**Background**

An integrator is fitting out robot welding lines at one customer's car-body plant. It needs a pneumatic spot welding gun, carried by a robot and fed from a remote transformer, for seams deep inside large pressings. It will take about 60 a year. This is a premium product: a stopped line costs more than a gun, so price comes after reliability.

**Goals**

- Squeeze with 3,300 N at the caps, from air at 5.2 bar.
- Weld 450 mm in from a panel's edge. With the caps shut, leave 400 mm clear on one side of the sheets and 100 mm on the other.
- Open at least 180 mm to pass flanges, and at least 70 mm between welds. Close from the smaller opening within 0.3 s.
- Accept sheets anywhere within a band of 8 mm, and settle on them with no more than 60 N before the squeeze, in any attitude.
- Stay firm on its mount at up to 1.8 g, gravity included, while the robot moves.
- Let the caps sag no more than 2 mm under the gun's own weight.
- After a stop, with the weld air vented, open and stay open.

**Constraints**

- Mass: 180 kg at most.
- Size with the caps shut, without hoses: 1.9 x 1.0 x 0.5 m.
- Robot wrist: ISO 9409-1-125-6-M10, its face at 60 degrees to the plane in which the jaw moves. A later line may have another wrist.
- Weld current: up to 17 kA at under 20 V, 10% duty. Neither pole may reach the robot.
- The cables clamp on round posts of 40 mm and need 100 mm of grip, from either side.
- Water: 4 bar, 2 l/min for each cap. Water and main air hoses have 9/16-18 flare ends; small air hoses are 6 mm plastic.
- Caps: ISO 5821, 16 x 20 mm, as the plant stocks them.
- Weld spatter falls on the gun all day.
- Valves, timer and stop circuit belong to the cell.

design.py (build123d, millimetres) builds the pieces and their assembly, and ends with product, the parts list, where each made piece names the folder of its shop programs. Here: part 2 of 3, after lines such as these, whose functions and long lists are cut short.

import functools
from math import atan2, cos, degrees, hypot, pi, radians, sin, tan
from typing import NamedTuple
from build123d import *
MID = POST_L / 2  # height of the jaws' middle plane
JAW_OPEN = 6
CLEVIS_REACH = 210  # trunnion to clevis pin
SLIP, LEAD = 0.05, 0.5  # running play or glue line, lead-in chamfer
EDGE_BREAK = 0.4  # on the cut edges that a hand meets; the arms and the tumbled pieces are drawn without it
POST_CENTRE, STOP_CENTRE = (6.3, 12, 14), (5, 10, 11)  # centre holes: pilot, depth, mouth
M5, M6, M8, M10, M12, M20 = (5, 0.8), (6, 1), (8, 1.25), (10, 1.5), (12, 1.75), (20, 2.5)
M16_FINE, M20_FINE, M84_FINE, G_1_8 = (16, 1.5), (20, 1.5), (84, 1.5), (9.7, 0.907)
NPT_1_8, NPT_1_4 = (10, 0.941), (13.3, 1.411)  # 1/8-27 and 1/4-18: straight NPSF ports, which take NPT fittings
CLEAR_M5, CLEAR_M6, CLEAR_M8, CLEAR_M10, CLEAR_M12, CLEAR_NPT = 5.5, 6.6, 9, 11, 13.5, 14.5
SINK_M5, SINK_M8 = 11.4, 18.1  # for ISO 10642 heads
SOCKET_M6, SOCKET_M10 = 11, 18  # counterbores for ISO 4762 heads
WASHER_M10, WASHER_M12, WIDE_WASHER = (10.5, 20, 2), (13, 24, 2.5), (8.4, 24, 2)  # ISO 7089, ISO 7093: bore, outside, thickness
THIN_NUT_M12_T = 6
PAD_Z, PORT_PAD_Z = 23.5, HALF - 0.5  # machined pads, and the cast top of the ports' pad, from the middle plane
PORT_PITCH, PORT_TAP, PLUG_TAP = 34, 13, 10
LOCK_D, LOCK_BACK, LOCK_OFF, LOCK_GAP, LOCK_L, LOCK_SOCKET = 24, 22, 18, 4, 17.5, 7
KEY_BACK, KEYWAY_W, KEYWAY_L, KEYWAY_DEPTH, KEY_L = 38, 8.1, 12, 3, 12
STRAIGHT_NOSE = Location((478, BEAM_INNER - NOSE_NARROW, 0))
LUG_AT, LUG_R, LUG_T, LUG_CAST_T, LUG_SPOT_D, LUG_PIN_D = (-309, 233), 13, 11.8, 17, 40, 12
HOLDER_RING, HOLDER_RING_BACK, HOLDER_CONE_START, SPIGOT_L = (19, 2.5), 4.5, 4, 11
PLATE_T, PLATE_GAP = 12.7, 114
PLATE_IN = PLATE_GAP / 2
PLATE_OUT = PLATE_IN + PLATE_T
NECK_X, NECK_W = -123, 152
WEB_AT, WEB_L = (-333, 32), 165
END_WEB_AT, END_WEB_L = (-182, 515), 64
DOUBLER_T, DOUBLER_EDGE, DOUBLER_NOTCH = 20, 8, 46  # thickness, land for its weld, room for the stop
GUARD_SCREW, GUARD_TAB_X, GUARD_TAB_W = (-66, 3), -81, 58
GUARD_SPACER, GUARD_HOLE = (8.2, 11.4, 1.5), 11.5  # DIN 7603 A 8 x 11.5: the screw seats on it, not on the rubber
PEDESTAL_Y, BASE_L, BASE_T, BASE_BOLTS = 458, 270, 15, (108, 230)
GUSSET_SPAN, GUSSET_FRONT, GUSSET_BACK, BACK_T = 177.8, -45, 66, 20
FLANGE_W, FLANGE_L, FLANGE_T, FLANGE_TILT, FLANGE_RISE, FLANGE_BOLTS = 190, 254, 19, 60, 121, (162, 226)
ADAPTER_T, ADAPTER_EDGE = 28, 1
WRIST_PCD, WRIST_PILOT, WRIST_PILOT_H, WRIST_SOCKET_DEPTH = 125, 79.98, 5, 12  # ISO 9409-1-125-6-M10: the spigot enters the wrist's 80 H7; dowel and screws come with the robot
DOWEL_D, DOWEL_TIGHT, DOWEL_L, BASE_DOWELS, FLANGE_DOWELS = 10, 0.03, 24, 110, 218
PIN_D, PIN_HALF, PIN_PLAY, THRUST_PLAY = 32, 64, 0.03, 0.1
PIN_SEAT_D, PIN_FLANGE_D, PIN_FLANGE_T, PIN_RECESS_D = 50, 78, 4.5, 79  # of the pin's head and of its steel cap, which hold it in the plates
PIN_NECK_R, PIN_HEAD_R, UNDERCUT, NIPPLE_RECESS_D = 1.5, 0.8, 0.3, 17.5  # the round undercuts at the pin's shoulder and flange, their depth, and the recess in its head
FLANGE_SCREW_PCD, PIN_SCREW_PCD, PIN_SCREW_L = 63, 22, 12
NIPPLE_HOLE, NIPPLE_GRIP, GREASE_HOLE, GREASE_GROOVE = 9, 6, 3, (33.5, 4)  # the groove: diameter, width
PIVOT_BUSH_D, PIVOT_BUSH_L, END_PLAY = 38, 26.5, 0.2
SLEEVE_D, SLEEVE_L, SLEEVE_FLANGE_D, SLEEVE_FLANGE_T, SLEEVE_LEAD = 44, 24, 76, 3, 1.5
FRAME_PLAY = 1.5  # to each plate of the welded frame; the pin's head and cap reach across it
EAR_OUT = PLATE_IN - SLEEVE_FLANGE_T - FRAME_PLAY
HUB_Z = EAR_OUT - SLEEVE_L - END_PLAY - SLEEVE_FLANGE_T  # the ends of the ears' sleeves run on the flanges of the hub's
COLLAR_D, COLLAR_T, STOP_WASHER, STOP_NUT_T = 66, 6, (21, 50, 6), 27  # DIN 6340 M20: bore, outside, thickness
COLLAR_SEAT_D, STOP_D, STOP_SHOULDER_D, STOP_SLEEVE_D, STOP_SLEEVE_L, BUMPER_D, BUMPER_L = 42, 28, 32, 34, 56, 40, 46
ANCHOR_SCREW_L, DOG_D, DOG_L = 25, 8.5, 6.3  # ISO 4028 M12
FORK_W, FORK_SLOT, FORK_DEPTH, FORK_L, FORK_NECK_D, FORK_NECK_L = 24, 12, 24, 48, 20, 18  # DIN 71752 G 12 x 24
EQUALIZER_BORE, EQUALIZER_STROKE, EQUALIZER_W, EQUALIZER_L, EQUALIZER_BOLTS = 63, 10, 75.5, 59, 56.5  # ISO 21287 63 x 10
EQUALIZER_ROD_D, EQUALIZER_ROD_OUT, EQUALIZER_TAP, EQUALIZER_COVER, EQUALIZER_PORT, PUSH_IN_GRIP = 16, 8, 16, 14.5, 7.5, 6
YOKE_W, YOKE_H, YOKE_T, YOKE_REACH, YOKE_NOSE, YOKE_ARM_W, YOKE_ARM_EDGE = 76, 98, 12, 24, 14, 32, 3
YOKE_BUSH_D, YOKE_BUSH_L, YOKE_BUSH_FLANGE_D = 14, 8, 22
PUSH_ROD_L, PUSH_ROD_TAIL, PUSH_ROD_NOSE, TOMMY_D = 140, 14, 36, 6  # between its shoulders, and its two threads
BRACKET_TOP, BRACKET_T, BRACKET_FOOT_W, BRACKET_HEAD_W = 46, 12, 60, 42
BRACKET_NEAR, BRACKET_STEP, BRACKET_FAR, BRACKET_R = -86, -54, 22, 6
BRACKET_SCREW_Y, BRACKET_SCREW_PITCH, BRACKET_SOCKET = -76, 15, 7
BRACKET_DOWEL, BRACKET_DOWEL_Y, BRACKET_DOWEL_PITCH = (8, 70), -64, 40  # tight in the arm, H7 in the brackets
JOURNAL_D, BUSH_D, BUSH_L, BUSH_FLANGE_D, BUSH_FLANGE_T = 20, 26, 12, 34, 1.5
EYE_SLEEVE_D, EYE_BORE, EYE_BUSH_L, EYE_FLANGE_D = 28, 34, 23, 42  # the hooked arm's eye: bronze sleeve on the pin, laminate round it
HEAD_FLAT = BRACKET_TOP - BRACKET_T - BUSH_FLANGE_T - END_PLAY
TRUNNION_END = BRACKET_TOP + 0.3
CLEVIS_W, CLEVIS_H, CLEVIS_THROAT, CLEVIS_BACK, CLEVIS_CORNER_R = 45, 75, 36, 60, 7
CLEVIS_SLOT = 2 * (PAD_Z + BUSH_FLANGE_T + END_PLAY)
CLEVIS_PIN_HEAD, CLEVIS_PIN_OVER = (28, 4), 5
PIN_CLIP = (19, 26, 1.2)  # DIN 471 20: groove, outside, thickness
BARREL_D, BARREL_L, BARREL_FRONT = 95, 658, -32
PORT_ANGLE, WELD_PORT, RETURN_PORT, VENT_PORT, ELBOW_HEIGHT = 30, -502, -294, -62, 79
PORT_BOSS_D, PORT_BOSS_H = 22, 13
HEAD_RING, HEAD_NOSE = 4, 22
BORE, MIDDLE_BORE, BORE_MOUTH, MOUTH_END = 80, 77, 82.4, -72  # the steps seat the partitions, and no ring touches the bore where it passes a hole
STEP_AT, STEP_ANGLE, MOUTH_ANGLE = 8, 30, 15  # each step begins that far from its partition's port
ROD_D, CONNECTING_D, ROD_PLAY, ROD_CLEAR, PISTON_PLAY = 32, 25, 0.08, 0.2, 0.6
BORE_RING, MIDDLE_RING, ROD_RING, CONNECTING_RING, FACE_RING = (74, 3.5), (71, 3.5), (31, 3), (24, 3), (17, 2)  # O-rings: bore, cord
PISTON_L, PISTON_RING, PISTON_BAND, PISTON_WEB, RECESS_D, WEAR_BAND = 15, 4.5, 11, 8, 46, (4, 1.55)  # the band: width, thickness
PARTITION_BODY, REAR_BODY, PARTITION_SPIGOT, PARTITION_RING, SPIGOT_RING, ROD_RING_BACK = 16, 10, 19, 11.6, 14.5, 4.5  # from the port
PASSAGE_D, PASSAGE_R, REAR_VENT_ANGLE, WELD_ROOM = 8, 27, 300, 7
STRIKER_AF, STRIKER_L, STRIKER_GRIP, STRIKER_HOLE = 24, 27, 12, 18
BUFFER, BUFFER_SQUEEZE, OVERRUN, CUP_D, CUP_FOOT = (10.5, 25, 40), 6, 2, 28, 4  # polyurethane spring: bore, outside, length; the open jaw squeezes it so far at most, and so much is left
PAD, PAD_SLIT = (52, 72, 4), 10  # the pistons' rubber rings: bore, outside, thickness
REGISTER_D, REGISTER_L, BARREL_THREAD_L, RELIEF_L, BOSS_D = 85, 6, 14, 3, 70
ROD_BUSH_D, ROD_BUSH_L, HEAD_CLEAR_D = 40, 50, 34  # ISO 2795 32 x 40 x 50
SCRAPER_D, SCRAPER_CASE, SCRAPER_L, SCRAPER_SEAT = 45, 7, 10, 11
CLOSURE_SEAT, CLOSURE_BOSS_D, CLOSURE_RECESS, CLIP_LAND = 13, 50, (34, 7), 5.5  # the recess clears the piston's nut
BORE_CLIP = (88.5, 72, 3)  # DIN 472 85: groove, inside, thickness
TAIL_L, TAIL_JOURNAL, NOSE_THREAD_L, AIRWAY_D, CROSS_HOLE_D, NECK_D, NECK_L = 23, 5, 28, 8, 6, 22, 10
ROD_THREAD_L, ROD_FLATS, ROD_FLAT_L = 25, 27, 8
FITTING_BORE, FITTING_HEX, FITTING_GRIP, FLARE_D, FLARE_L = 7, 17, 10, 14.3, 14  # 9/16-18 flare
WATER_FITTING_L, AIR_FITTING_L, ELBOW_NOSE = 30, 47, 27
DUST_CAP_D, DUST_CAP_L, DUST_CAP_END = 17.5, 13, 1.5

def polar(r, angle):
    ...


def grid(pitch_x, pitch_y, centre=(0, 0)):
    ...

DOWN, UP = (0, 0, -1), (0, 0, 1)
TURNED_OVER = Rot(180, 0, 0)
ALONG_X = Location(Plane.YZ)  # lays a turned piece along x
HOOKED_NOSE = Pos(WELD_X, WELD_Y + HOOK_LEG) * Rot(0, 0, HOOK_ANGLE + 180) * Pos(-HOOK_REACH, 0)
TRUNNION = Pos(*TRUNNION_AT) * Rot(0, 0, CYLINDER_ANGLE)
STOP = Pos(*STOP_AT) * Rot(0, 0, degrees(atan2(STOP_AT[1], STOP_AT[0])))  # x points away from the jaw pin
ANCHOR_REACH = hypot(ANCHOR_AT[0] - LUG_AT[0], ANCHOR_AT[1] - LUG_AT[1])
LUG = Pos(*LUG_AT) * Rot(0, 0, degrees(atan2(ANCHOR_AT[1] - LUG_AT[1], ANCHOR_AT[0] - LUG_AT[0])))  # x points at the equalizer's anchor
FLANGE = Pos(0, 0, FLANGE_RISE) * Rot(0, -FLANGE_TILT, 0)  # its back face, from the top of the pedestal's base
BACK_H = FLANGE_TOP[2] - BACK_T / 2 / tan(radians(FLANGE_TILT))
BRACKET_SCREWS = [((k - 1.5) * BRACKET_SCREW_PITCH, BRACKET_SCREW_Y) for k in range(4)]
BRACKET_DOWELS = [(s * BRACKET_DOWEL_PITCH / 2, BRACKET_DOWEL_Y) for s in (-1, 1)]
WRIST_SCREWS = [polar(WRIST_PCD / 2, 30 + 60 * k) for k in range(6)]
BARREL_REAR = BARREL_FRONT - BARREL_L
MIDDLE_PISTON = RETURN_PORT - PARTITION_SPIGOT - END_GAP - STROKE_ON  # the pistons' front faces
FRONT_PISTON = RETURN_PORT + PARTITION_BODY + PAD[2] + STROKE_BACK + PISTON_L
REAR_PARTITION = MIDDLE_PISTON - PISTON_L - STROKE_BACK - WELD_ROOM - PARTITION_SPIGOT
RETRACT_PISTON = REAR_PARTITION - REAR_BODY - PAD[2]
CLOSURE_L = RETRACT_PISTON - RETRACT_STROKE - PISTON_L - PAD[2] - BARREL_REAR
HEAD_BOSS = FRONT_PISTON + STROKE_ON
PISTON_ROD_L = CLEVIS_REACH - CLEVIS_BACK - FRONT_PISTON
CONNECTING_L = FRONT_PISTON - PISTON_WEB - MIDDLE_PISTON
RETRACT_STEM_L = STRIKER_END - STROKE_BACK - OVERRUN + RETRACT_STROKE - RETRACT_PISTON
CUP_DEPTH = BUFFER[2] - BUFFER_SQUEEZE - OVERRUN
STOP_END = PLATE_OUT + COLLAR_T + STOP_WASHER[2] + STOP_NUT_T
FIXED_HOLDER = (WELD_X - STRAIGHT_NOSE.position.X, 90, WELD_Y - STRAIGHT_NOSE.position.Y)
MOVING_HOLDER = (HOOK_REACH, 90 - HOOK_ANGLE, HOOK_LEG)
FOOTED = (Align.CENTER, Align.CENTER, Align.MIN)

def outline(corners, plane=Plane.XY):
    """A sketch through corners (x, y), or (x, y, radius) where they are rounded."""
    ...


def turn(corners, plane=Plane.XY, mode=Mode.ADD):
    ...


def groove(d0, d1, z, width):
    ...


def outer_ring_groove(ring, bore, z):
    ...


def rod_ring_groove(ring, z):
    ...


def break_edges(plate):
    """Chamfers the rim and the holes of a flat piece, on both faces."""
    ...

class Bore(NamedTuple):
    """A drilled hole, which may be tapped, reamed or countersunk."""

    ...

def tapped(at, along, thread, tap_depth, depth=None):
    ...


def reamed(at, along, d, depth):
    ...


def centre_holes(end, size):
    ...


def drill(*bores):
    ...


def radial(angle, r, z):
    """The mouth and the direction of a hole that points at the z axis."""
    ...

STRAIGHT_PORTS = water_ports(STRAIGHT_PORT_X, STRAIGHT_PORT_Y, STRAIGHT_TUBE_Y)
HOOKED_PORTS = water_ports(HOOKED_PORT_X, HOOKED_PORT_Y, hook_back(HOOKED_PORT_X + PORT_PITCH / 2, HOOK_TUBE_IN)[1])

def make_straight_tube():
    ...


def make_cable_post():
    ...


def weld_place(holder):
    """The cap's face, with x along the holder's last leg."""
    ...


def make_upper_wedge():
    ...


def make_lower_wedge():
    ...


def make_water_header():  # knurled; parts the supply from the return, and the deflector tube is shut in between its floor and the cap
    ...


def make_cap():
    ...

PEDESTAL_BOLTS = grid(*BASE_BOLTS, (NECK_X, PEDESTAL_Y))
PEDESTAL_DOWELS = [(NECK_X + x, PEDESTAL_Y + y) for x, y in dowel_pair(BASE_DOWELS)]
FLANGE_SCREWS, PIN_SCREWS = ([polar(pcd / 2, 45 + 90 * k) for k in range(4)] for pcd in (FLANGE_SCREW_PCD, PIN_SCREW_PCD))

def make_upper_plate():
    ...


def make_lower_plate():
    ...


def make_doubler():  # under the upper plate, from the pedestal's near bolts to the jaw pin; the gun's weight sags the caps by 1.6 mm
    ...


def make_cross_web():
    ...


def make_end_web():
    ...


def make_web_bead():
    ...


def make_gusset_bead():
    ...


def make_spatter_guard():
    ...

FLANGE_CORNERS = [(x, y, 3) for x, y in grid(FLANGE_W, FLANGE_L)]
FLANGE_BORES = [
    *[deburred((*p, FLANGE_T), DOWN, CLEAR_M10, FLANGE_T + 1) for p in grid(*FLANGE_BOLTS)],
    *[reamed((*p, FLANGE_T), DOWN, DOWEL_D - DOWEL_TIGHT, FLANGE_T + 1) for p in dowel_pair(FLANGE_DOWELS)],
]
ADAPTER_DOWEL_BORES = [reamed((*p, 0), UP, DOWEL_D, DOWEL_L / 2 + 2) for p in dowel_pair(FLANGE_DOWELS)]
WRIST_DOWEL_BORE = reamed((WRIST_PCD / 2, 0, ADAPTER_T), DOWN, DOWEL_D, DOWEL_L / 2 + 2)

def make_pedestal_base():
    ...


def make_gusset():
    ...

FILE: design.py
def make_pedestal_back():
    rise = BACK_T / 2 / tan(radians(FLANGE_TILT))
    with BuildPart() as part:
        extrude(outline([(-BACK_T / 2, 0), (BACK_T / 2, 0), (BACK_T / 2, BACK_H - rise), (-BACK_T / 2, BACK_H + rise)], Plane.XZ), GUSSET_SPAN / 2 - PLATE_T, both=True)
    return part.part


def make_flange_plate():
    with BuildPart() as part:
        extrude(outline(FLANGE_CORNERS), FLANGE_T, dir=UP)
        break_edges(part)
        drill(*FLANGE_BORES)
    return part.part


def make_robot_adapter():
    with BuildPart() as part:
        extrude(outline(FLANGE_CORNERS), ADAPTER_T, dir=UP)
        chamfer(part.faces().sort_by(Axis.Z)[-1].edges() + part.faces().sort_by(Axis.Z)[0].edges(), ADAPTER_EDGE)
        turn([(0, 0), (WRIST_PILOT, 0), (WRIST_PILOT, WRIST_PILOT_H, ADAPTER_EDGE), (0, WRIST_PILOT_H)], Plane.XY.offset(ADAPTER_T))
        with GridLocations(*FLANGE_BOLTS, 2, 2):
            Hole(CLEAR_M10 / 2)
        with Locations(*[Pos(*p) * TURNED_OVER for p in WRIST_SCREWS]):
            CounterBoreHole(CLEAR_M10 / 2, SOCKET_M10 / 2, WRIST_SOCKET_DEPTH)
        chamfer([e for e in part.edges() if e.is_closed and e.radius <= SOCKET_M10 / 2 and round(e.center().Z) in (0, ADAPTER_T)], EDGE_BREAK)
        drill(*ADAPTER_DOWEL_BORES, WRIST_DOWEL_BORE)
    return part.part


# ---- Jaw pivot
BUSH_MIDDLE = PIVOT_BUSH_L / 2 - SLEEVE_L
GREASE_WAYS = [tapped((0, 0, s * PIN_HALF), (0, 0, -s), M6, NIPPLE_GRIP + 2, round(PIN_HALF - HUB_Z - BUSH_MIDDLE + GREASE_HOLE)) for s in (1, -1)]
PIN_CAP_L, PIN_CAP_FLOOR = PLATE_T + FRAME_PLAY - THRUST_PLAY, PLATE_OUT - PIN_HALF
PIN_STEPS = [(PIN_D - PIN_PLAY, PLATE_OUT - PIN_CAP_L, PIN_NECK_R), (PIN_SEAT_D - SLIP, PLATE_OUT - PIN_FLANGE_T, PIN_HEAD_R)]  # shank and spigot: diameter, upper end, radius of the undercut
PIN_HEAD_BORES = [Bore((*p, PLATE_OUT), DOWN, CLEAR_M5, PIN_FLANGE_T + 1, sink=SINK_M5) for p in FLANGE_SCREWS]
PIN_BORES = [
    *PIN_HEAD_BORES,
    *[tapped((*p, -PIN_HALF), UP, M5, 9) for p in PIN_SCREWS],
    *[Bore(*radial(0, PIN_D / 2, s * (z + BUSH_MIDDLE)), GREASE_HOLE, PIN_D + 1) for z in (HUB_Z, EAR_OUT) for s in (1, -1)],
]
PIN_CAP_BORES = [Bore((*p, 0), DOWN, CLEAR_M5, PIN_CAP_FLOOR + 1, sink=SINK_M5) for p in FLANGE_SCREWS + PIN_SCREWS]


def make_jaw_pin():  # its flanged head passes the gun's weight to the upper plate; a nipple in each end greases an ear's bush and a hub's
    (shank_d, shoulder, _), (spigot_d, under, _) = PIN_STEPS
    with BuildPart() as part:
        turn([
            (0, -PIN_HALF), (shank_d, -PIN_HALF, 2 * LEAD), (shank_d, shoulder, PIN_NECK_R - UNDERCUT), (spigot_d, shoulder, 2 * LEAD), (spigot_d, under, PIN_HEAD_R - UNDERCUT),
            (PIN_FLANGE_D, under), (PIN_FLANGE_D, PLATE_OUT, LEAD), (NIPPLE_RECESS_D, PLATE_OUT, LEAD), (NIPPLE_RECESS_D, PIN_HALF), (0, PIN_HALF),
        ])
        for d, z, r in PIN_STEPS:
            with Locations((0, 0, z - r)):
                Torus(d / 2 - UNDERCUT + r, r, mode=Mode.SUBTRACT)
        drill(*GREASE_WAYS, *PIN_BORES)
    return part.part


def make_pin_cap():  # screwed to the pin's lower end and to the plate, so that the pin doesn't rock; its inner end takes the gun's thrust, as the pin's head does above
    d = PIN_SEAT_D - SLIP
    with BuildPart() as part:
        turn([
            (NIPPLE_HOLE, 0), (PIN_FLANGE_D, 0, LEAD), (PIN_FLANGE_D, -PIN_FLANGE_T), (d, -PIN_FLANGE_T), (d, -PIN_CAP_L, 2 * LEAD),
            (PIN_D, -PIN_CAP_L, LEAD), (PIN_D, -PIN_CAP_FLOOR), (NIPPLE_HOLE, -PIN_CAP_FLOOR),
        ])
        drill(*PIN_CAP_BORES)
    return part.part


def flanged_bush(bore, d, length, flange_d, flange_t, lead=0):
    """The flange lies on z = 0, the body below it."""
    rim = (flange_d, flange_t, lead) if lead else (flange_d, flange_t)
    with BuildPart() as part:
        turn([(bore, -length), (d, -length, LEAD), (d, 0), (flange_d, 0), rim, (bore, flange_t, LEAD)])
    return part.part


def make_pivot_sleeve():  # insulating sleeve and thrust disc in one
    return flanged_bush(PIVOT_BUSH_D, SLEEVE_D - SLIP, SLEEVE_L, SLEEVE_FLANGE_D, SLEEVE_FLANGE_T, SLEEVE_LEAD)


def make_pivot_bush():
    d, top = PIVOT_BUSH_D - SLIP, PIVOT_BUSH_L - SLEEVE_L
    with BuildPart() as part:
        turn([(PIN_D, -SLEEVE_L, LEAD), (d, -SLEEVE_L, LEAD), (d, top), (PIN_D, top, LEAD)])
        groove(PIN_D - 1, GREASE_GROOVE[0], BUSH_MIDDLE, GREASE_GROOVE[1])
    return part.part


# ---- Equalizer
STOP_THREAD_START = PLATE_OUT + COLLAR_T + RELIEF_L + 1


def make_stop_shaft():
    journal, relief, band = M20[0] - SLIP, M20[0] - 1.5 * M20[1], STOP_SLEEVE_L / 2
    end = [(journal, PLATE_IN), (journal, STOP_THREAD_START - 5), (relief, STOP_THREAD_START - 5), (relief, STOP_THREAD_START), (M20[0], STOP_THREAD_START), (M20[0], STOP_END, 1.5), (0, STOP_END)]
    with BuildPart() as part:
        turn([*[(c[0], -c[1], *c[2:]) for c in reversed(end)], (STOP_SHOULDER_D, -PLATE_IN, LEAD), (STOP_SHOULDER_D, -band), (STOP_D - SLIP, -band), (STOP_D - SLIP, PLATE_IN, LEAD), *end])
        drill(*centre_holes(STOP_END, STOP_CENTRE))
    return part.part


def plain_sleeve(bore, d, length):
    """It hangs below z = 0, and is led in by its lower end."""
    with BuildPart() as part:
        turn([(bore, 0), (d, 0, LEAD), (d, -length, LEAD), (bore, -length, LEAD)])
    return part.part


def make_stop_sleeve():  # insulates the bumper from the frame
    return plain_sleeve(STOP_D, STOP_SLEEVE_D - SLIP, STOP_SLEEVE_L)


def make_stop_bumper():  # the straight arm rests against it
    return plain_sleeve(STOP_SLEEVE_D, BUMPER_D, BUMPER_L)


def make_stop_collar():  # fills the hole through which the stop goes in, and centres its shaft
    with BuildPart() as part:
        turn([(M20[0], -PLATE_T, LEAD), (COLLAR_SEAT_D - SLIP, -PLATE_T, LEAD), (COLLAR_SEAT_D - SLIP, 0), (COLLAR_D, 0), (COLLAR_D, COLLAR_T, 2 * LEAD), (M20[0], COLLAR_T, LEAD)])
    return part.part


YOKE_CORNERS = [(sy * y, sz * z) for sy, sz, order in ((1, 1, 1), (-1, 1, -1), (-1, -1, 1), (1, -1, -1)) for y, z in [(YOKE_W / 2, YOKE_W / 2 + YOKE_ARM_EDGE), (YOKE_ARM_W / 2, YOKE_H / 2)][::order]]
YOKE_SCREWS = grid(EQUALIZER_BOLTS, EQUALIZER_BOLTS)
YOKE_BORES = [
    *[Bore((YOKE_REACH + YOKE_T, *p), (-1, 0, 0), CLEAR_M8, YOKE_T + 1) for p in YOKE_SCREWS],
    *[reamed((0, 0, s * YOKE_H / 2), (0, 0, -s), YOKE_BUSH_D, (YOKE_H - YOKE_W) / 2 + 1) for s in (1, -1)],
]
TOMMY_BORE = Bore(*radial(0, EQUALIZER_ROD_D / 2, 2 * TOMMY_D), TOMMY_D, EQUALIZER_ROD_D + 1)


def make_equalizer_yoke():  # holds the equalizer's cylinder, and swivels on the dog point of a screw in each side plate
    with BuildPart() as part:
        extrude(outline(YOKE_CORNERS, Plane.YZ.offset(-YOKE_NOSE)), YOKE_NOSE + YOKE_REACH + YOKE_T, dir=(1, 0, 0))
        with Locations((YOKE_REACH, 0, 0)):
            Box(YOKE_W, 2 * YOKE_W, YOKE_W, align=(Align.MAX, Align.CENTER, Align.CENTER), mode=Mode.SUBTRACT)
        drill(*YOKE_BORES)
    return part.part


def make_yoke_bush():  # insulates the equalizer's cylinder from the frame
    return flanged_bush(DOG_D + 2 * SLIP, YOKE_BUSH_D - SLIP, YOKE_BUSH_L, YOKE_BUSH_FLANGE_D, BUSH_FLANGE_T)


def threaded_step(thread, start, end):
    """Corners of an outside thread from its chamfered start to the relief before its shoulder."""
    d, pitch = thread
    relief, run_out = d - 1.5 * pitch, end - RELIEF_L * (1 if end > start else -1)
    return [(d, start, 1), (d, run_out), (relief, run_out), (relief, end)]


def make_push_rod():  # its thread in the fork end sets where the cylinder's stroke ends the equalizer's travel
    d, end = EQUALIZER_ROD_D, PUSH_ROD_L + PUSH_ROD_NOSE
    with BuildPart() as part:
        turn([(0, -PUSH_ROD_TAIL), *threaded_step(M10, -PUSH_ROD_TAIL, 0), (d, 0, LEAD), (d, PUSH_ROD_L, LEAD), *reversed(threaded_step(M12, end, PUSH_ROD_L)), (0, end)])
        drill(TOMMY_BORE)
    return part.part


def ring(bore, outside, height):
    with BuildPart() as part:
        with BuildSketch():
            Circle(outside / 2)
            Circle(bore / 2, mode=Mode.SUBTRACT)
        extrude(amount=height)
    return part.part


def split_ring(bore, outside, height, gap):
    with BuildPart() as part:
        add(ring(bore, outside, height))
        Box(outside, gap, 2 * height, align=(Align.MIN, Align.CENTER, Align.CENTER), mode=Mode.SUBTRACT)
    return part.part


# ---- Trunnion and clevis
BRACKET_CORNERS = [(-BRACKET_FOOT_W / 2, BRACKET_NEAR, 2), (BRACKET_FOOT_W / 2, BRACKET_NEAR, 2), (BRACKET_HEAD_W / 2, BRACKET_FAR, BRACKET_R), (-BRACKET_HEAD_W / 2, BRACKET_FAR, BRACKET_R)]
BRACKET_BORES = [reamed((0, 0, BRACKET_TOP - BRACKET_T), UP, BUSH_D, BRACKET_T + 1), *[reamed((*p, PAD_Z), UP, BRACKET_DOWEL[0], BRACKET_DOWEL[1] / 2 - PAD_Z + 0.5) for p in BRACKET_DOWELS]]


def make_trunnion_bracket():
    with BuildPart() as part:
        extrude(outline(BRACKET_CORNERS, Plane.XY.offset(PAD_Z)), BRACKET_TOP - PAD_Z, dir=UP)
        chamfer(part.faces().sort_by(Axis.Z)[-1].edges(), LEAD)
        with Locations((0, BRACKET_STEP, BRACKET_TOP - BRACKET_T)):
            Box(2 * BRACKET_FOOT_W, 2 * BRACKET_FOOT_W, BRACKET_TOP, align=(Align.CENTER, Align.MIN, Align.MAX), mode=Mode.SUBTRACT)
        with Locations(*[(*p, BRACKET_TOP) for p in BRACKET_SCREWS]):
            CounterBoreHole(CLEAR_M6 / 2, SOCKET_M6 / 2, BRACKET_SOCKET)
        drill(*BRACKET_BORES)
    return part.part


def make_insulating_bush():  # in the trunnion brackets
    return flanged_bush(JOURNAL_D, BUSH_D - SLIP, BUSH_L, BUSH_FLANGE_D, BUSH_FLANGE_T)


def make_eye_bush():  # insulates the eye's sleeve from the hooked arm
    return flanged_bush(EYE_SLEEVE_D, EYE_BORE - SLIP, EYE_BUSH_L, EYE_FLANGE_D, BUSH_FLANGE_T)


def make_eye_sleeve():  # spreads the clevis pin's load along the laminate
    d, end = EYE_SLEEVE_D - SLIP, PAD_Z + BUSH_FLANGE_T
    with BuildPart() as part:
        turn([(JOURNAL_D, -end, LEAD), (d, -end, LEAD), (d, end, LEAD), (JOURNAL_D, end, LEAD)])
        groove(JOURNAL_D - 1, JOURNAL_D + 1.5, 0, GREASE_GROOVE[1])
    return part.part


CLEVIS_CORNERS = [(-CLEVIS_BACK, -CLEVIS_W / 2), (CLEVIS_W / 2, -CLEVIS_W / 2, CLEVIS_W / 2 - 0.5), (CLEVIS_W / 2, CLEVIS_W / 2, CLEVIS_W / 2 - 0.5), (-CLEVIS_BACK, CLEVIS_W / 2)]
CLEVIS_LOCK_X = 12 - CLEVIS_BACK
CLEVIS_BORES = [
    reamed((0, 0, CLEVIS_H / 2), DOWN, JOURNAL_D, CLEVIS_H + 1),
    tapped((-CLEVIS_BACK, 0, 0), (1, 0, 0), M20_FINE, CLEVIS_BACK - CLEVIS_THROAT + 4),
    tapped((CLEVIS_LOCK_X, CLEVIS_W / 2, 0), (0, -1, 0), M6, 16),
]


def make_clevis():
    with BuildPart() as part:
        extrude(outline(CLEVIS_CORNERS), CLEVIS_H / 2, both=True)
        slot = [(-CLEVIS_THROAT, -CLEVIS_SLOT / 2, CLEVIS_CORNER_R), (CLEVIS_W, -CLEVIS_SLOT / 2), (CLEVIS_W, CLEVIS_SLOT / 2), (-CLEVIS_THROAT, CLEVIS_SLOT / 2, CLEVIS_CORNER_R)]
        extrude(outline(slot, Plane.XZ), CLEVIS_W, both=True, mode=Mode.SUBTRACT)
        drill(*CLEVIS_BORES)
    return part.part


CLEVIS_PIN_TOP = CLEVIS_H / 2 + CLEVIS_PIN_HEAD[1]
CLEVIS_PIN_BORES = [  # grease goes from the nipple in its head to the middle of the eye's sleeve
    tapped((0, 0, CLEVIS_PIN_TOP), DOWN, M6, NIPPLE_GRIP + 2, CLEVIS_PIN_TOP + GREASE_HOLE),
    Bore(*radial(0, JOURNAL_D / 2, 0), GREASE_HOLE, JOURNAL_D + 1),
]


def make_clevis_pin():
    d, top, (head_d, head_t) = JOURNAL_D - SLIP, CLEVIS_H / 2, CLEVIS_PIN_HEAD
    with BuildPart() as part:
        turn([(0, -top - CLEVIS_PIN_OVER), (d, -top - CLEVIS_PIN_OVER, 2 * LEAD), (d, top), (head_d, top), (head_d, top + head_t, LEAD), (0, top + head_t)])
        groove(d - 1, d + 1, top - 1, 2)
        groove(PIN_CLIP[0], d + 1, -top - END_PLAY - PIN_CLIP[2] / 2, PIN_CLIP[2] + 0.1)
        drill(*CLEVIS_PIN_BORES)
    return part.part


# ---- Cylinder: two pistons in tandem for the weld, and a third that sets the half-open position
def partition_screws(port_angle):
    return [port_angle + 90, port_angle + 270]


def step_at(d):
    """How far from a partition's port the cone between the two bores has that diameter."""
    return STEP_AT + (BORE - d) / 2 / tan(radians(STEP_ANGLE))


BOSS_BORE = tapped((0, 0, PORT_BOSS_H), DOWN, NPT_1_4, FITTING_GRIP + 2, PORT_BOSS_H + 3)
BARREL_BORES = [
    Bore(*radial(PORT_ANGLE, BARREL_D / 2, WELD_PORT), FITTING_BORE, 12),
    Bore(*radial(PORT_ANGLE, BARREL_D / 2, WELD_PORT), BOSS_BORE.d, BOSS_BORE.depth - PORT_BOSS_H),
    tapped(*radial(PORT_ANGLE, BARREL_D / 2, VENT_PORT), NPT_1_4, 12, 16),
    tapped(*radial(REAR_VENT_ANGLE, BARREL_D / 2, REAR_PARTITION), NPT_1_4, 12, 16),
    Bore(*radial(PORT_ANGLE, BARREL_D / 2, RETURN_PORT), CLEAR_NPT, 12),
    *[Bore(*radial(a, BARREL_D / 2, z), CLEAR_M8, 12, sink=SINK_M8) for z, port in ((RETURN_PORT, PORT_ANGLE), (REAR_PARTITION, REAR_VENT_ANGLE)) for a in partition_screws(port)],
]
THREAD_END = BARREL_FRONT - REGISTER_L - BARREL_THREAD_L
CLIP_GROOVE = BORE_CLIP[2] + 0.15
MOUTH_LEAD = (BORE_MOUTH - BORE) / 2 / tan(radians(MOUTH_ANGLE))


def make_barrel():
    thread_d, seat = M84_FINE[0], BARREL_REAR + CLOSURE_SEAT
    with BuildPart() as part:
        turn([
            (BARREL_D, BARREL_REAR, 3 * LEAD), (BARREL_D, BARREL_FRONT, LEAD), (REGISTER_D, BARREL_FRONT, LEAD), (REGISTER_D, BARREL_FRONT - REGISTER_L),
            (thread_d, BARREL_FRONT - REGISTER_L - LEAD), (thread_d, THREAD_END), (REGISTER_D, THREAD_END), (REGISTER_D, THREAD_END - RELIEF_L), (BORE_MOUTH, THREAD_END - RELIEF_L),
            (BORE_MOUTH, MOUTH_END), (BORE, MOUTH_END - MOUTH_LEAD),
            *[(d, RETURN_PORT - step_at(d)) for d in (BORE, MIDDLE_BORE)], *[(d, REAR_PARTITION + step_at(d)) for d in (MIDDLE_BORE, BORE)],
            (BORE, seat + MOUTH_LEAD), (BORE_MOUTH, seat), (REGISTER_D, seat), (REGISTER_D, BARREL_REAR, LEAD),
        ])
        groove(BORE, BORE_CLIP[0], BARREL_REAR + CLIP_LAND + CLIP_GROOVE / 2, CLIP_GROOVE)
        drill(*BARREL_BORES)
    return part.part


BOSS_FOOT = -2  # its saddle reaches below the barrel's crown


def make_port_boss():  # gives the weld elbow its full thread outside the bore; z = 0 lies on the barrel's crown
    with BuildPart() as part:
        turn([(0, BOSS_FOOT), (PORT_BOSS_D, BOSS_FOOT), (PORT_BOSS_D, PORT_BOSS_H, 2 * LEAD), (0, PORT_BOSS_H)])
        with Locations((0, 0, -BARREL_D / 2)):
            Cylinder(BARREL_D / 2, 2 * PORT_BOSS_D, rotation=(0, 90, 0), mode=Mode.SUBTRACT)
        drill(BOSS_BORE)
    return part.part


HEAD_BORES = [tapped((0, s * TRUNNION_END, 0), (0, -s, 0), M8, 16) for s in (1, -1)]
HEAD_THREAD = (THREAD_END + 1, BARREL_FRONT - REGISTER_L - 2)
SCRAPER_FLOOR = HEAD_NOSE - SCRAPER_SEAT
ROD_BUSH_FLOOR = SCRAPER_FLOOR - ROD_BUSH_L


def make_cylinder_head():
    register, relief, (thread_0, thread_1) = REGISTER_D - SLIP, M84_FINE[0] - 2.5, HEAD_THREAD
    with BuildPart() as part:
        turn([
            (HEAD_CLEAR_D, HEAD_BOSS), (BOSS_D, HEAD_BOSS, 2 * LEAD), (BOSS_D, thread_0), (M84_FINE[0], thread_0, 2 * LEAD), (M84_FINE[0], thread_1), (relief, thread_1),
            (relief, thread_1 + RELIEF_L), (register, thread_1 + RELIEF_L), (register, BARREL_FRONT), (BARREL_D, BARREL_FRONT), (BARREL_D, HEAD_NOSE, 2 * LEAD),
            (SCRAPER_D, HEAD_NOSE, LEAD), (SCRAPER_D, SCRAPER_FLOOR), (ROD_BUSH_D, SCRAPER_FLOOR, LEAD), (ROD_BUSH_D, ROD_BUSH_FLOOR), (HEAD_CLEAR_D, ROD_BUSH_FLOOR),
        ])
        for side in (1, -1):  # two flats, with a trunnion standing on each
            with Locations((0, side * (HEAD_FLAT + BARREL_D / 4), BARREL_FRONT + HEAD_RING)):
                Box(BARREL_D, BARREL_D / 2, BARREL_D, align=FOOTED, mode=Mode.SUBTRACT)
            turn([(0, HEAD_FLAT), (JOURNAL_D - 2 * SLIP, HEAD_FLAT), (JOURNAL_D - 2 * SLIP, TRUNNION_END, LEAD), (0, TRUNNION_END)], Plane((0, 0, 0), z_dir=(0, side, 0)))
        drill(*HEAD_BORES)
    return part.part


PARTITION_D = BORE - 2 * SLIP


def partition_bores(body, port, passage):
    """Its port, the passage from there to one face, its two screws, and two holes for the tool that sets it in, turns it and draws it out."""
    return [
        Bore((PASSAGE_R, 0, passage), UP if passage < 0 else DOWN, PASSAGE_D, abs(passage) - 2),
        port,
        *[tapped(*radial(a, PARTITION_D / 2, 0), M8, 15, 18) for a in partition_screws(0)],
        *[tapped((*polar(PASSAGE_R, a), body), DOWN, M6, 8) for a in (45, 225)],
    ]


PARTITION_BORES = partition_bores(PARTITION_BODY, tapped(*radial(0, PARTITION_D / 2, 0), NPT_1_4, 12, 15), -PARTITION_SPIGOT)
REAR_PARTITION_BORES = partition_bores(REAR_BODY, Bore(*radial(0, PARTITION_D / 2, 0), CLEAR_NPT, 14), REAR_BODY)


def partition(body, rod_d):
    """z = 0 lies on its port. Its spigot points down, and its cone seats on the step of the bore."""
    bore, spigot = rod_d + ROD_CLEAR, MIDDLE_BORE - 2 * SLIP
    turn([(bore, -PARTITION_SPIGOT, LEAD), (spigot, -PARTITION_SPIGOT, LEAD), *[(d, -step_at(d)) for d in (spigot, PARTITION_D)], (PARTITION_D, body, LEAD), (bore, body, LEAD)])
    outer_ring_groove(MIDDLE_RING, MIDDLE_BORE, -SPIGOT_RING)


def make_partition():  # the return air leaves it by the spigot's face
    with BuildPart() as part:
        partition(PARTITION_BODY, CONNECTING_D)
        outer_ring_groove(BORE_RING, BORE, PARTITION_RING)
        rod_ring_groove(CONNECTING_RING, ROD_RING_BACK - PARTITION_SPIGOT)
        drill(*PARTITION_BORES)
    return part.part


def make_rear_partition():  # it vents the room ahead of the retract piston
    with BuildPart() as part:
        partition(REAR_BODY, ROD_D)
        rod_ring_groove(ROD_RING, REAR_BODY - ROD_RING_BACK)
        drill(*REAR_PARTITION_BORES)
    return part.part


CLOSURE_BORE = tapped((0, 0, 0), UP, NPT_1_4, PORT_TAP, CLOSURE_L - CLOSURE_RECESS[1] + 1)
CLOSURE_RING = (CLOSURE_SEAT + CLOSURE_L) / 2 + 1.5

def make_rear_closure():
    back, flange = CLIP_LAND + CLIP_GROOVE, REGISTER_D - 4 * SLIP
    with BuildPart() as part:
        turn([(0, 0), (CLOSURE_BOSS_D, 0, 2 * LEAD), (CLOSURE_BOSS_D, back), (flange, back), (flange, CLOSURE_SEAT, LEAD), (PARTITION_D, CLOSURE_SEAT), (PARTITION_D, CLOSURE_L, LEAD), (0, CLOSURE_L)])
        with Locations((0, 0, CLOSURE_L)):
            Hole(CLOSURE_RECESS[0] / 2, CLOSURE_RECESS[1])
        outer_ring_groove(BORE_RING, BORE, CLOSURE_RING)
        drill(CLOSURE_BORE)
    return part.part


FACE_RING_DEPTH = 0.8 * FACE_RING[1]


def band_seat(bore):
    return bore - SLIP - 2 * WEAR_BAND[1]


def piston(bore, seal):
    """Its front face lies on z = 0. Only its ring and its wear band touch the bore."""
    d, gland = bore - PISTON_PLAY, FACE_RING[0] + 2 * FACE_RING[1] + 0.2
    with BuildPart() as part:
        turn([
            (gland, 0), (d, 0, LEAD), (d, -PISTON_L, LEAD), (RECESS_D, -PISTON_L, LEAD),
            (RECESS_D, -PISTON_WEB), (M16_FINE[0], -PISTON_WEB, LEAD), (M16_FINE[0], -FACE_RING_DEPTH), (gland, -FACE_RING_DEPTH),
        ])
        outer_ring_groove(seal, bore, -PISTON_RING)
        groove(band_seat(bore), bore, -PISTON_BAND, WEAR_BAND[0] + END_PLAY)
    return part.part


def make_piston():  # the front piston and the retract piston
    return piston(BORE, BORE_RING)


def make_middle_piston():
    return piston(MIDDLE_BORE, MIDDLE_RING)


def make_piston_pad():  # on both faces of the retract piston and behind the front piston; the slit lets the air reach the whole face
    return split_ring(*PAD, PAD_SLIT)


def piston_seat(d, shoulder, sign, length, bore):
    """Corners of a rod's end that carries a piston: shoulder, journal, relief and thread."""
    journal = M16_FINE[0] - SLIP
    steps = [(d, 0, LEAD), (journal, 0), (journal, TAIL_JOURNAL), *reversed(threaded_step(M16_FINE, length, TAIL_JOURNAL)), (bore, length)]
    return [(c[0], shoulder + sign * c[1], *c[2:]) for c in steps]


ROD_BORE = tapped((0, 0, 0), UP, M16_FINE, NOSE_THREAD_L - PISTON_WEB + 4)
AIRWAY_BORE = Bore(*radial(0, NECK_D / 2, CONNECTING_L - NECK_L / 2), CROSS_HOLE_D, NECK_D + 1)
STRIKER_TAIL = PISTON_WEB + STRIKER_GRIP
STRIKER_BORES = [tapped((0, 0, 0), UP, M16_FINE, STRIKER_GRIP + 2.5, STRIKER_HOLE + 2), Bore(*radial(90, STRIKER_AF / 2, STRIKER_HOLE), CROSS_HOLE_D, STRIKER_AF + 1)]


def make_piston_rod():
    d, end = ROD_D - ROD_PLAY, PISTON_ROD_L + ROD_THREAD_L
    with BuildPart() as part:
        turn([(0, 0), (d, 0, LEAD), (d, PISTON_ROD_L, 3 * LEAD), *reversed(threaded_step(M20_FINE, end, PISTON_ROD_L)), (0, end)])
        with Locations(*[(0, s * (ROD_FLATS + ROD_D) / 2, PISTON_ROD_L - ROD_FLAT_L) for s in (1, -1)]):  # spanner flats
            Box(ROD_D, ROD_D, ROD_D, align=FOOTED, mode=Mode.SUBTRACT)
        drill(ROD_BORE)
    return part.part


def make_connecting_rod():  # hollow: it carries the weld air to the front piston; the cross hole lies in a neck, which the partition's ring doesn't touch
    d, neck = CONNECTING_D - ROD_PLAY, CONNECTING_L - NECK_L
    with BuildPart() as part:
        turn([
            *reversed(piston_seat(d, 0, -1, STRIKER_TAIL, AIRWAY_D)), (d, neck - (d - NECK_D) / 2 / tan(radians(MOUTH_ANGLE))), (NECK_D, neck),
            *piston_seat(NECK_D, CONNECTING_L, 1, NOSE_THREAD_L, AIRWAY_D),
        ])
        drill(AIRWAY_BORE)
    return part.part


def make_striker_nut():  # clamps the middle piston and lands on the buffer; its cross hole keeps the airway open
    with BuildPart() as part:
        add(crowned_hexagon(STRIKER_AF, 0, STRIKER_L))
        drill(*STRIKER_BORES)
    return part.part


def make_retract_stem():  # the cup in its end holds the buffer, which cushions the jaw both half open and wide open
    d, end, floor = ROD_D - ROD_PLAY, RETRACT_STEM_L, RETRACT_STEM_L - CUP_DEPTH
    with BuildPart() as part:
        turn([
            *reversed(piston_seat(d, 0, -1, TAIL_L, 0)), (d, end - 4 * LEAD), (d - 3 * LEAD, end),
            (CUP_D, end), (CUP_D, floor + CUP_FOOT), (BUFFER[1], floor + CUP_FOOT), (BUFFER[1], floor), (0, floor),
        ])
    return part.part


# ---- Bought parts
def hexagon(across, z0, z1, mode=Mode.ADD):
    with BuildSketch(Plane.XY.offset(z0)) as sketch:
        RegularPolygon(across / 2, 6, major_radius=False)
    extrude(sketch.sketch, z1 - z0, mode=mode)


def crowned_hexagon(across, z0, z1):
    corner, drop = across / cos(pi / 6) + 0.1, across * 0.048
    with BuildPart() as part:
        hexagon(across, z0, z1)
        turn([(0, z0), (across - 0.1, z0), (corner, z0 + drop), (corner, z1 - drop), (across - 0.1, z1), (0, z1)], mode=Mode.INTERSECT)
    return part.part


def shank(d, length):
    turn([(0, -length), (d, -length, 0.6), (d, 0), (0, 0)])


def make_cap_screw(d, length, head=10, key=5):
    with BuildPart() as part:
        shank(d, length)
        turn([(0, 0), (head, 0), (head, d, d / 12), (0, d)])
        hexagon(key, 0.45 * d, d, Mode.SUBTRACT)
    return part.part


def make_hex_bolt(d, length):
    across, height = {8: (13, 5.3), 10: (16, 6.4), 12: (18, 7.5)}[d]
    with BuildPart() as part:
        shank(d, length)
        add(crowned_hexagon(across, 0, height))
    return part.part


def make_countersunk_screw(d, length):
    head = 2.24 * d
    with BuildPart() as part:
        shank(d, length)
        turn([(0, 0), (head, 0), (d, (d - head) / 2), (0, (d - head) / 2)])
        hexagon({5: 3, 8: 5}[d], -0.44 * d, 0, Mode.SUBTRACT)
    return part.part


def make_button_screw(d, length):
    with BuildPart() as part:
        shank(d, length)
        revolve(outline([(0, 0), (7, 0), (7, 0.7), (5.5, 3.4, 4), (2.9, 4.4), (0, 4.4)], Plane.XZ), Axis.Z)
        hexagon(5, 1.8, 4.4, Mode.SUBTRACT)
    return part.part


def make_set_screw(d, length):
    with BuildPart() as part:
        shank(d, length)
        hexagon(d / 2, -0.4 * d, 0, Mode.SUBTRACT)
    return part.part


def make_nut(d, across, height, insert=0):
    with BuildPart() as part:
        add(crowned_hexagon(across, 0, height))
        if insert:
            turn([(0, height), (0.94 * across, height), (0.94 * across, height + insert, 0.07 * across), (0, height + insert)])
        Hole(d / 2)
    return part.part


def make_pin(d, length):
    with BuildPart() as part:
        turn([(0, 0), (d, 0, d / 10), (d, length, d / 10), (0, length)])
    return part.part


def make_anchor_screw():
    with BuildPart() as part:
        shank(M12[0], ANCHOR_SCREW_L - DOG_L)
        shank(DOG_D, ANCHOR_SCREW_L)
        hexagon(6, -8, 0, Mode.SUBTRACT)
    return part.part


def make_o_ring(bore, cord):
    with BuildPart() as part:
        Torus((bore + cord) / 2, cord / 2)
    return part.part


def make_wear_band(bore):
    return split_ring(band_seat(bore), bore - SLIP, WEAR_BAND[0], 3)


def make_rod_bush():  # its bore closes to size as it is pressed in
    return plain_sleeve(ROD_D + SLIP, ROD_BUSH_D + SLIP, ROD_BUSH_L)


def make_scraper():
    lip = ROD_D - ROD_PLAY
    with BuildPart() as part:
        turn([(HEAD_CLEAR_D, 0), (SCRAPER_D, 0, LEAD), (SCRAPER_D, SCRAPER_CASE), (lip + 5, SCRAPER_CASE), (lip + 1, SCRAPER_L), (lip, SCRAPER_L), (lip, SCRAPER_L - 1), (HEAD_CLEAR_D, SCRAPER_CASE - 2)])
    return part.part


def make_grease_nipple():
    with BuildPart() as part:
        shank(M6[0], NIPPLE_GRIP)
        add(crowned_hexagon(7, 0, 3))
        drill(Bore((0, 0, 3), DOWN, 2, NIPPLE_GRIP + 4, sink=5))
    return part.part


EQUALIZER_PORTS = [tapped(*radial(0, EQUALIZER_W / 2, z), G_1_8, PUSH_IN_GRIP + 2, 11) for z in (EQUALIZER_PORT, EQUALIZER_L - EQUALIZER_PORT)]


def make_equalizer_cylinder():
    """It stands on its rear face, with its ports toward x. Its grooves and seals"""
    with BuildPart() as part:
        with BuildSketch():
            RectangleRounded(EQUALIZER_W, EQUALIZER_W, 8)
        extrude(amount=EQUALIZER_L)
        front, rod = EQUALIZER_L - EQUALIZER_COVER, EQUALIZER_ROD_D + 2 * SLIP
        turn([(0, EQUALIZER_COVER), (EQUALIZER_BORE, EQUALIZER_COVER), (EQUALIZER_BORE, front), (rod, front), (rod, EQUALIZER_L), (0, EQUALIZER_L)], mode=Mode.SUBTRACT)
        with Locations((EQUALIZER_BORE / 2 - 4, 0, EQUALIZER_L / 2)):
            Cylinder(2.5, EQUALIZER_L - 2 * EQUALIZER_PORT, mode=Mode.SUBTRACT)
        drill(*EQUALIZER_PORTS, *[tapped((*p, z), along, M8, EQUALIZER_TAP) for p in YOKE_SCREWS for z, along in ((0, UP), (EQUALIZER_L, DOWN))])
    return part.part


EQUALIZER_ROD_END = EQUALIZER_L + EQUALIZER_ROD_OUT - EQUALIZER_COVER


def make_equalizer_piston():
    d, length = EQUALIZER_BORE - 2 * SLIP, EQUALIZER_L - 2 * EQUALIZER_COVER - EQUALIZER_STROKE
    with BuildPart() as part:
        turn([(0, 0), (d, 0), (d, length), (EQUALIZER_ROD_D, length), (EQUALIZER_ROD_D, EQUALIZER_ROD_END, LEAD), (0, EQUALIZER_ROD_END)])
        drill(tapped((0, 0, EQUALIZER_ROD_END), DOWN, M10, EQUALIZER_TAP))
    return part.part


def make_push_in_fitting():
    with BuildPart() as part:
        shank(G_1_8[0], PUSH_IN_GRIP)
        add(crowned_hexagon(13, 0, 10))
        turn([(0, 10), (11.5, 10), (11.5, 15, LEAD), (0, 15)])
        drill(Bore((0, 0, 15), DOWN, 6, 13), Bore((0, 0, 15), DOWN, 4, PUSH_IN_GRIP + 16))
    return part.part


def make_fork_end():
    with BuildPart() as part:
        extrude(outline([(-14, -FORK_W / 2, 11), (FORK_L - FORK_NECK_L, -FORK_W / 2), (FORK_L - FORK_NECK_L, FORK_W / 2), (-14, FORK_W / 2, 11)]), FORK_W / 2, both=True)
        turn([(0, FORK_DEPTH), (FORK_NECK_D, FORK_DEPTH), (FORK_NECK_D, FORK_L), (0, FORK_L)], Plane.YZ)
        Box(2 * FORK_DEPTH, 2 * FORK_W, FORK_SLOT, mode=Mode.SUBTRACT)
        Hole(LUG_PIN_D / 2)
        turn([(0, FORK_DEPTH - 1), (M12[0], FORK_DEPTH - 1), (M12[0], FORK_L), (0, FORK_L)], Plane.YZ, Mode.SUBTRACT)
    return part.part


def make_fork_pin():
    d, top = LUG_PIN_D - SLIP, FORK_W / 2
    with BuildPart() as part:
        turn([(0, -top - 5), (d, -top - 5, 1), (d, top), (17, top), (17, top + 3, LEAD), (0, top + 3)])
        groove(9, d + 1, -top - END_PLAY - 0.55, 1.15)
    return part.part


def flare(plane, end):
    turn([(0, end - FLARE_L), (FLARE_D, end - FLARE_L), (FLARE_D, end - 4), (FITTING_BORE + 1, end), (0, end)], plane)


def make_straight_fitting(length):
    with BuildPart() as part:
        turn([(0, -FITTING_GRIP), (NPT_1_4[0], -FITTING_GRIP, LEAD), (NPT_1_4[0], length - FLARE_L), (0, length - FLARE_L)])
        add(crowned_hexagon(FITTING_HEX, length - FLARE_L - 13, length - FLARE_L))
        flare(Plane.XY, length)
        Hole(FITTING_BORE / 2)
    return part.part


RETURN_SEAT = 1 + (BORE - BARREL_D) / 2  # the return elbow reaches through the barrel into the partition


def make_elbow(seat):
    """z = 0 lies on the barrel's skin, and the mouth of its port that far above; its flare points along x."""
    below, height = FITTING_GRIP - seat, ELBOW_HEIGHT - BARREL_D / 2
    outlet = Plane((0, 0, height), z_dir=(1, 0, 0))
    with BuildPart() as part:
        turn([(0, -below), (NPT_1_4[0], -below, LEAD), (NPT_1_4[0], height), (0, height)])
        extrude(outline([(-8, height - 10), (ELBOW_NOSE - FLARE_L, height - 10), (ELBOW_NOSE - FLARE_L, height + 8), (-8, height + 8, 8)], Plane.XZ), 7.5, both=True)
        flare(outlet, ELBOW_NOSE)
        drill(Bore((0, 0, -below), UP, FITTING_BORE, below + height + 1), Bore((ELBOW_NOSE, 0, height), (-1, 0, 0), FITTING_BORE - 0.2, ELBOW_NOSE))
    return part.part


def make_dust_cap():
    """z = 0 lies on the flare's end."""
    z = DUST_CAP_END - DUST_CAP_L
    with BuildPart() as part:
        turn([(0, DUST_CAP_END), (DUST_CAP_D, DUST_CAP_END, 1), (DUST_CAP_D, z), (FLARE_D - SLIP, z), (FLARE_D - SLIP, 0), (0, 0)])
    return part.part


def make_breather():
    with BuildPart() as part:
        turn([(0, -FITTING_GRIP), (NPT_1_4[0], -FITTING_GRIP, LEAD), (NPT_1_4[0], 9, 2), (0, 9)])
        add(crowned_hexagon(16, 1, 6))
        drill(Bore((0, 0, -FITTING_GRIP), UP, FITTING_BORE, FITTING_GRIP + 4), Bore((0, 8, 3.5), (0, -1, 0), 3, 17))
    return part.part


def make_socket_plug():
    with BuildPart() as part:
        shank(NPT_1_8[0], 7)
        hexagon(4.8, -4, 0, Mode.SUBTRACT)
    return part.part


def make_hex_plug():
    with BuildPart() as part:
        turn([(0, -7), (NPT_1_8[0], -7, 0.6), (NPT_1_8[0], 3), (0, 3)])
        add(crowned_hexagon(11, 3, 9))
    return part.part


if __name__ == "__main__":
    middle = Pos(0, 0, MID)
    straight, hooked = middle, middle * Rot(0, 0, JAW_OPEN)
    noses = [straight * STRAIGHT_NOSE, hooked * HOOKED_NOSE]
    trunnion = straight * TRUNNION
    clevis = trunnion * Pos(CLEVIS_REACH, 0)
    station = lambda z: trunnion * ALONG_X * Pos(0, 0, z)
    on_barrel = lambda z, angle: station(z) * Rot(0, 0, angle) * Pos(BARREL_D / 2, 0) * Rot(0, 90, 0)
    from_lug = lambda x: middle * LUG * Pos(x, 0) * ALONG_X
    yoke = middle * LUG * Pos(ANCHOR_REACH, 0)
    in_equalizer = lambda z: from_lug(ANCHOR_REACH + YOKE_REACH - z) * TURNED_OVER  # from its rear face, toward the lug
    pedestal = middle * Pos(NECK_X, PEDESTAL_Y, PLATE_OUT + BASE_T)
    flange = pedestal * FLANGE
    both_sides = lambda place, z: [place * Pos(0, 0, z), place * TURNED_OVER * Pos(0, 0, z)]
    bracket_places = [trunnion, trunnion * Rot(0, 180, 0)]
    in_bore = lambda arm, bore: arm * Location(Plane(bore.at, z_dir=-Vector(bore.along)))
    water_places = [in_bore(arm, b) for arm, ports in ((straight, STRAIGHT_PORTS), (hooked, HOOKED_PORTS)) for b in ports]
    elbow_places = [on_barrel(WELD_PORT, PORT_ANGLE), on_barrel(RETURN_PORT, PORT_ANGLE)]
    elbow_mouth = Pos(ELBOW_NOSE, 0, ELBOW_HEIGHT - BARREL_D / 2) * ALONG_X
    rear_port = station(BARREL_REAR) * TURNED_OVER
    air_mouths = [*[e * elbow_mouth for e in elbow_places], rear_port * Pos(0, 0, AIR_FITTING_L)]
    partitions = [(RETURN_PORT, PORT_ANGLE), (REAR_PARTITION, REAR_VENT_ANGLE)]
    pistons, full_pistons = [FRONT_PISTON, MIDDLE_PISTON, RETRACT_PISTON], [FRONT_PISTON, RETRACT_PISTON]
    band_at = lambda z: station(z - PISTON_BAND - WEAR_BAND[0] / 2)
    buffer_foot = RETRACT_PISTON + RETRACT_STEM_L - CUP_DEPTH
    under_pin = middle * TURNED_OVER * Pos(0, 0, PLATE_OUT)
    pin_screw_places = [*[middle * Pos(*b.at) for b in PIN_HEAD_BORES], *[under_pin * Pos(*b.at) for b in PIN_CAP_BORES]]
    push_in_places = [in_bore(in_equalizer(0), b) for b in EQUALIZER_PORTS]
    pivot_places = [*both_sides(straight, HUB_Z), *both_sides(hooked, EAR_OUT)]
    locks = [nose * Pos(-LOCK_BACK, -LOCK_OFF) for nose in noses]
    tips = [nose * weld_place(shape) * ALONG_X for nose, shape in zip(noses, (FIXED_HOLDER, MOVING_HOLDER))]
    base_seats = [pedestal * Pos(*p) for p in grid(*BASE_BOLTS)]
    base_heads = [middle * Pos(*p, PLATE_IN - under) * TURNED_OVER for p, under in zip(PEDESTAL_BOLTS, (DOUBLER_T, DOUBLER_T, 0, 0))]
    flange_heads = [flange * Pos(*p) * TURNED_OVER for p in grid(*FLANGE_BOLTS)]
    adapter_seats = [flange * Pos(*p, FLANGE_T + ADAPTER_T) for p in grid(*FLANGE_BOLTS)]
    stop = middle * STOP

    gusset, bracket, post, tube = make_gusset(), make_trunnion_bracket(), make_cable_post(), make_straight_tube()
    sleeve, pivot_bush, bush, eye_bush, collar = make_pivot_sleeve(), make_pivot_bush(), make_insulating_bush(), make_eye_bush(), make_stop_collar()
    front_piston, piston_pad, wear_band, header, cap = make_piston(), make_piston_pad(), make_wear_band(BORE), make_water_header(), make_cap()
    upper_wedge, lower_wedge, yoke_bush, web_bead, gusset_bead = make_upper_wedge(), make_lower_wedge(), make_yoke_bush(), make_web_bead(), make_gusset_bead()
    bore_ring, middle_ring, face_ring, holder_ring = (make_o_ring(*r) for r in (BORE_RING, MIDDLE_RING, FACE_RING, HOLDER_RING))
    water_fitting, dust_cap, breather, socket_plug, hex_plug = make_straight_fitting(WATER_FITTING_L), make_dust_cap(), make_breather(), make_socket_plug(), make_hex_plug()
    base_bolt, base_washer, base_nut, jam_nut = make_hex_bolt(12, 50), ring(*WASHER_M12), make_nut(12, 18, 10.8, 3.6), make_nut(12, 18, THIN_NUT_M12_T)
    flange_bolt, flange_washer, flange_nut = make_hex_bolt(10, 65), ring(*WASHER_M10), make_nut(10, 16, 8.4, 3)
    stop_washer, stop_nut, doubler_bolt, nipple, push_in = ring(*STOP_WASHER), make_nut(20, 30, 18, 6), make_hex_bolt(12, 50 + DOUBLER_T), make_grease_nipple(), make_push_in_fitting()
    end_bolt, wide_washer, dowel, bracket_dowel = make_hex_bolt(8, 16), ring(*WIDE_WASHER), make_pin(DOWEL_D, DOWEL_L), make_pin(*BRACKET_DOWEL)
    screw_6, guard_screw, guard_spacer, anchor_screw = make_cap_screw(6, 30), make_button_screw(8, 12), ring(*GUARD_SPACER), make_anchor_screw()
    partition_screw, key_screw, pin_screw, yoke_screw = make_countersunk_screw(8, 20), make_set_screw(8, KEY_L), make_countersunk_screw(5, PIN_SCREW_L), make_cap_screw(8, 25, 13, 6)

    assembly = Compound(children=[
        middle * Pos(0, 0, -PLATE_IN) * make_lower_plate(),  # Lower plate-1
        middle * Pos(0, 0, PLATE_IN) * make_upper_plate(),  # Upper plate-1
        middle * Pos(0, 0, PLATE_IN) * make_doubler(),  # Doubler-1
        middle * Pos(*WEB_AT) * make_cross_web(),  # Cross web-1
        *[p * web_bead for a in (0, 180) for p in both_sides(middle * Pos(*WEB_AT) * Rot(0, 0, a), -PLATE_IN)],  # Web bead
        middle * Pos(*END_WEB_AT) * make_end_web(),  # End web-1
        middle * make_spatter_guard(),  # Spatter guard-1
        *[p * guard_spacer for p in both_sides(middle * Pos(*GUARD_SCREW), PLATE_OUT)],  # Guard spacer
        *[p * guard_screw for p in both_sides(middle * Pos(*GUARD_SCREW), PLATE_OUT + GUARD_SPACER[2])],  # Guard screw
        pedestal * make_pedestal_base(),  # Pedestal base-1
        *[pedestal * Pos(0, y) * Rot(90, 0, 0) * gusset for y in (PLATE_T - GUSSET_SPAN / 2, GUSSET_SPAN / 2)],  # Gusset
        *[pedestal * Pos((GUSSET_FRONT + GUSSET_BACK) / 2, 0) * Rot(0, 0, a) * Pos(0, -GUSSET_SPAN / 2) * gusset_bead for a in (0, 180)],  # Gusset bead
        pedestal * Pos(GUSSET_BACK - BACK_T / 2, 0) * make_pedestal_back(),  # Pedestal back-1
        flange * make_flange_plate(),  # Flange plate-1
        flange * Pos(0, 0, FLANGE_T) * make_robot_adapter(),  # Robot adapter-1
        *[middle * Pos(*p, PLATE_OUT - DOWEL_L / 2) * dowel for p in PEDESTAL_DOWELS],  # Dowel
        *[flange * Pos(*b.at[:2], FLANGE_T - DOWEL_L / 2) * dowel for b in ADAPTER_DOWEL_BORES],  # Dowel
        *[p * Pos(0, 0, WASHER_M12[2]) * doubler_bolt for p in base_heads[:2]],  # Doubler bolt
        *[p * Pos(0, 0, WASHER_M12[2]) * base_bolt for p in base_heads[2:]],  # Base bolt
        *[p * Pos(0, 0, WASHER_M10[2]) * flange_bolt for p in flange_heads],  # Flange bolt
        *[p * base_washer for p in base_seats + base_heads],  # Base washer
        *[p * Pos(0, 0, WASHER_M12[2]) * base_nut for p in base_seats],  # Base nut
        *[p * flange_washer for p in adapter_seats + flange_heads],  # Flange washer
        *[p * Pos(0, 0, WASHER_M10[2]) * flange_nut for p in adapter_seats],  # Flange nut
        middle * make_jaw_pin(),  # Jaw pin-1
        *[p * nipple for p in (*both_sides(middle, PIN_HALF), clevis * TURNED_OVER * Pos(0, 0, CLEVIS_PIN_TOP))],  # Grease nipple
        under_pin * make_pin_cap(),  # Pin cap-1
        *[p * Pos(0, 0, -0.1) * pin_screw for p in pin_screw_places],  # Pin screw
        stop * make_stop_shaft(),  # Stop shaft-1
        stop * Pos(0, 0, STOP_SLEEVE_L / 2) * make_stop_sleeve(),  # Stop sleeve-1
        stop * Pos(0, 0, BUMPER_L / 2) * make_stop_bumper(),  # Stop bumper-1
        *[p * collar for p in both_sides(stop, PLATE_OUT)],  # Stop collar
        *[p * stop_washer for p in both_sides(stop, PLATE_OUT + COLLAR_T)],  # Stop washer
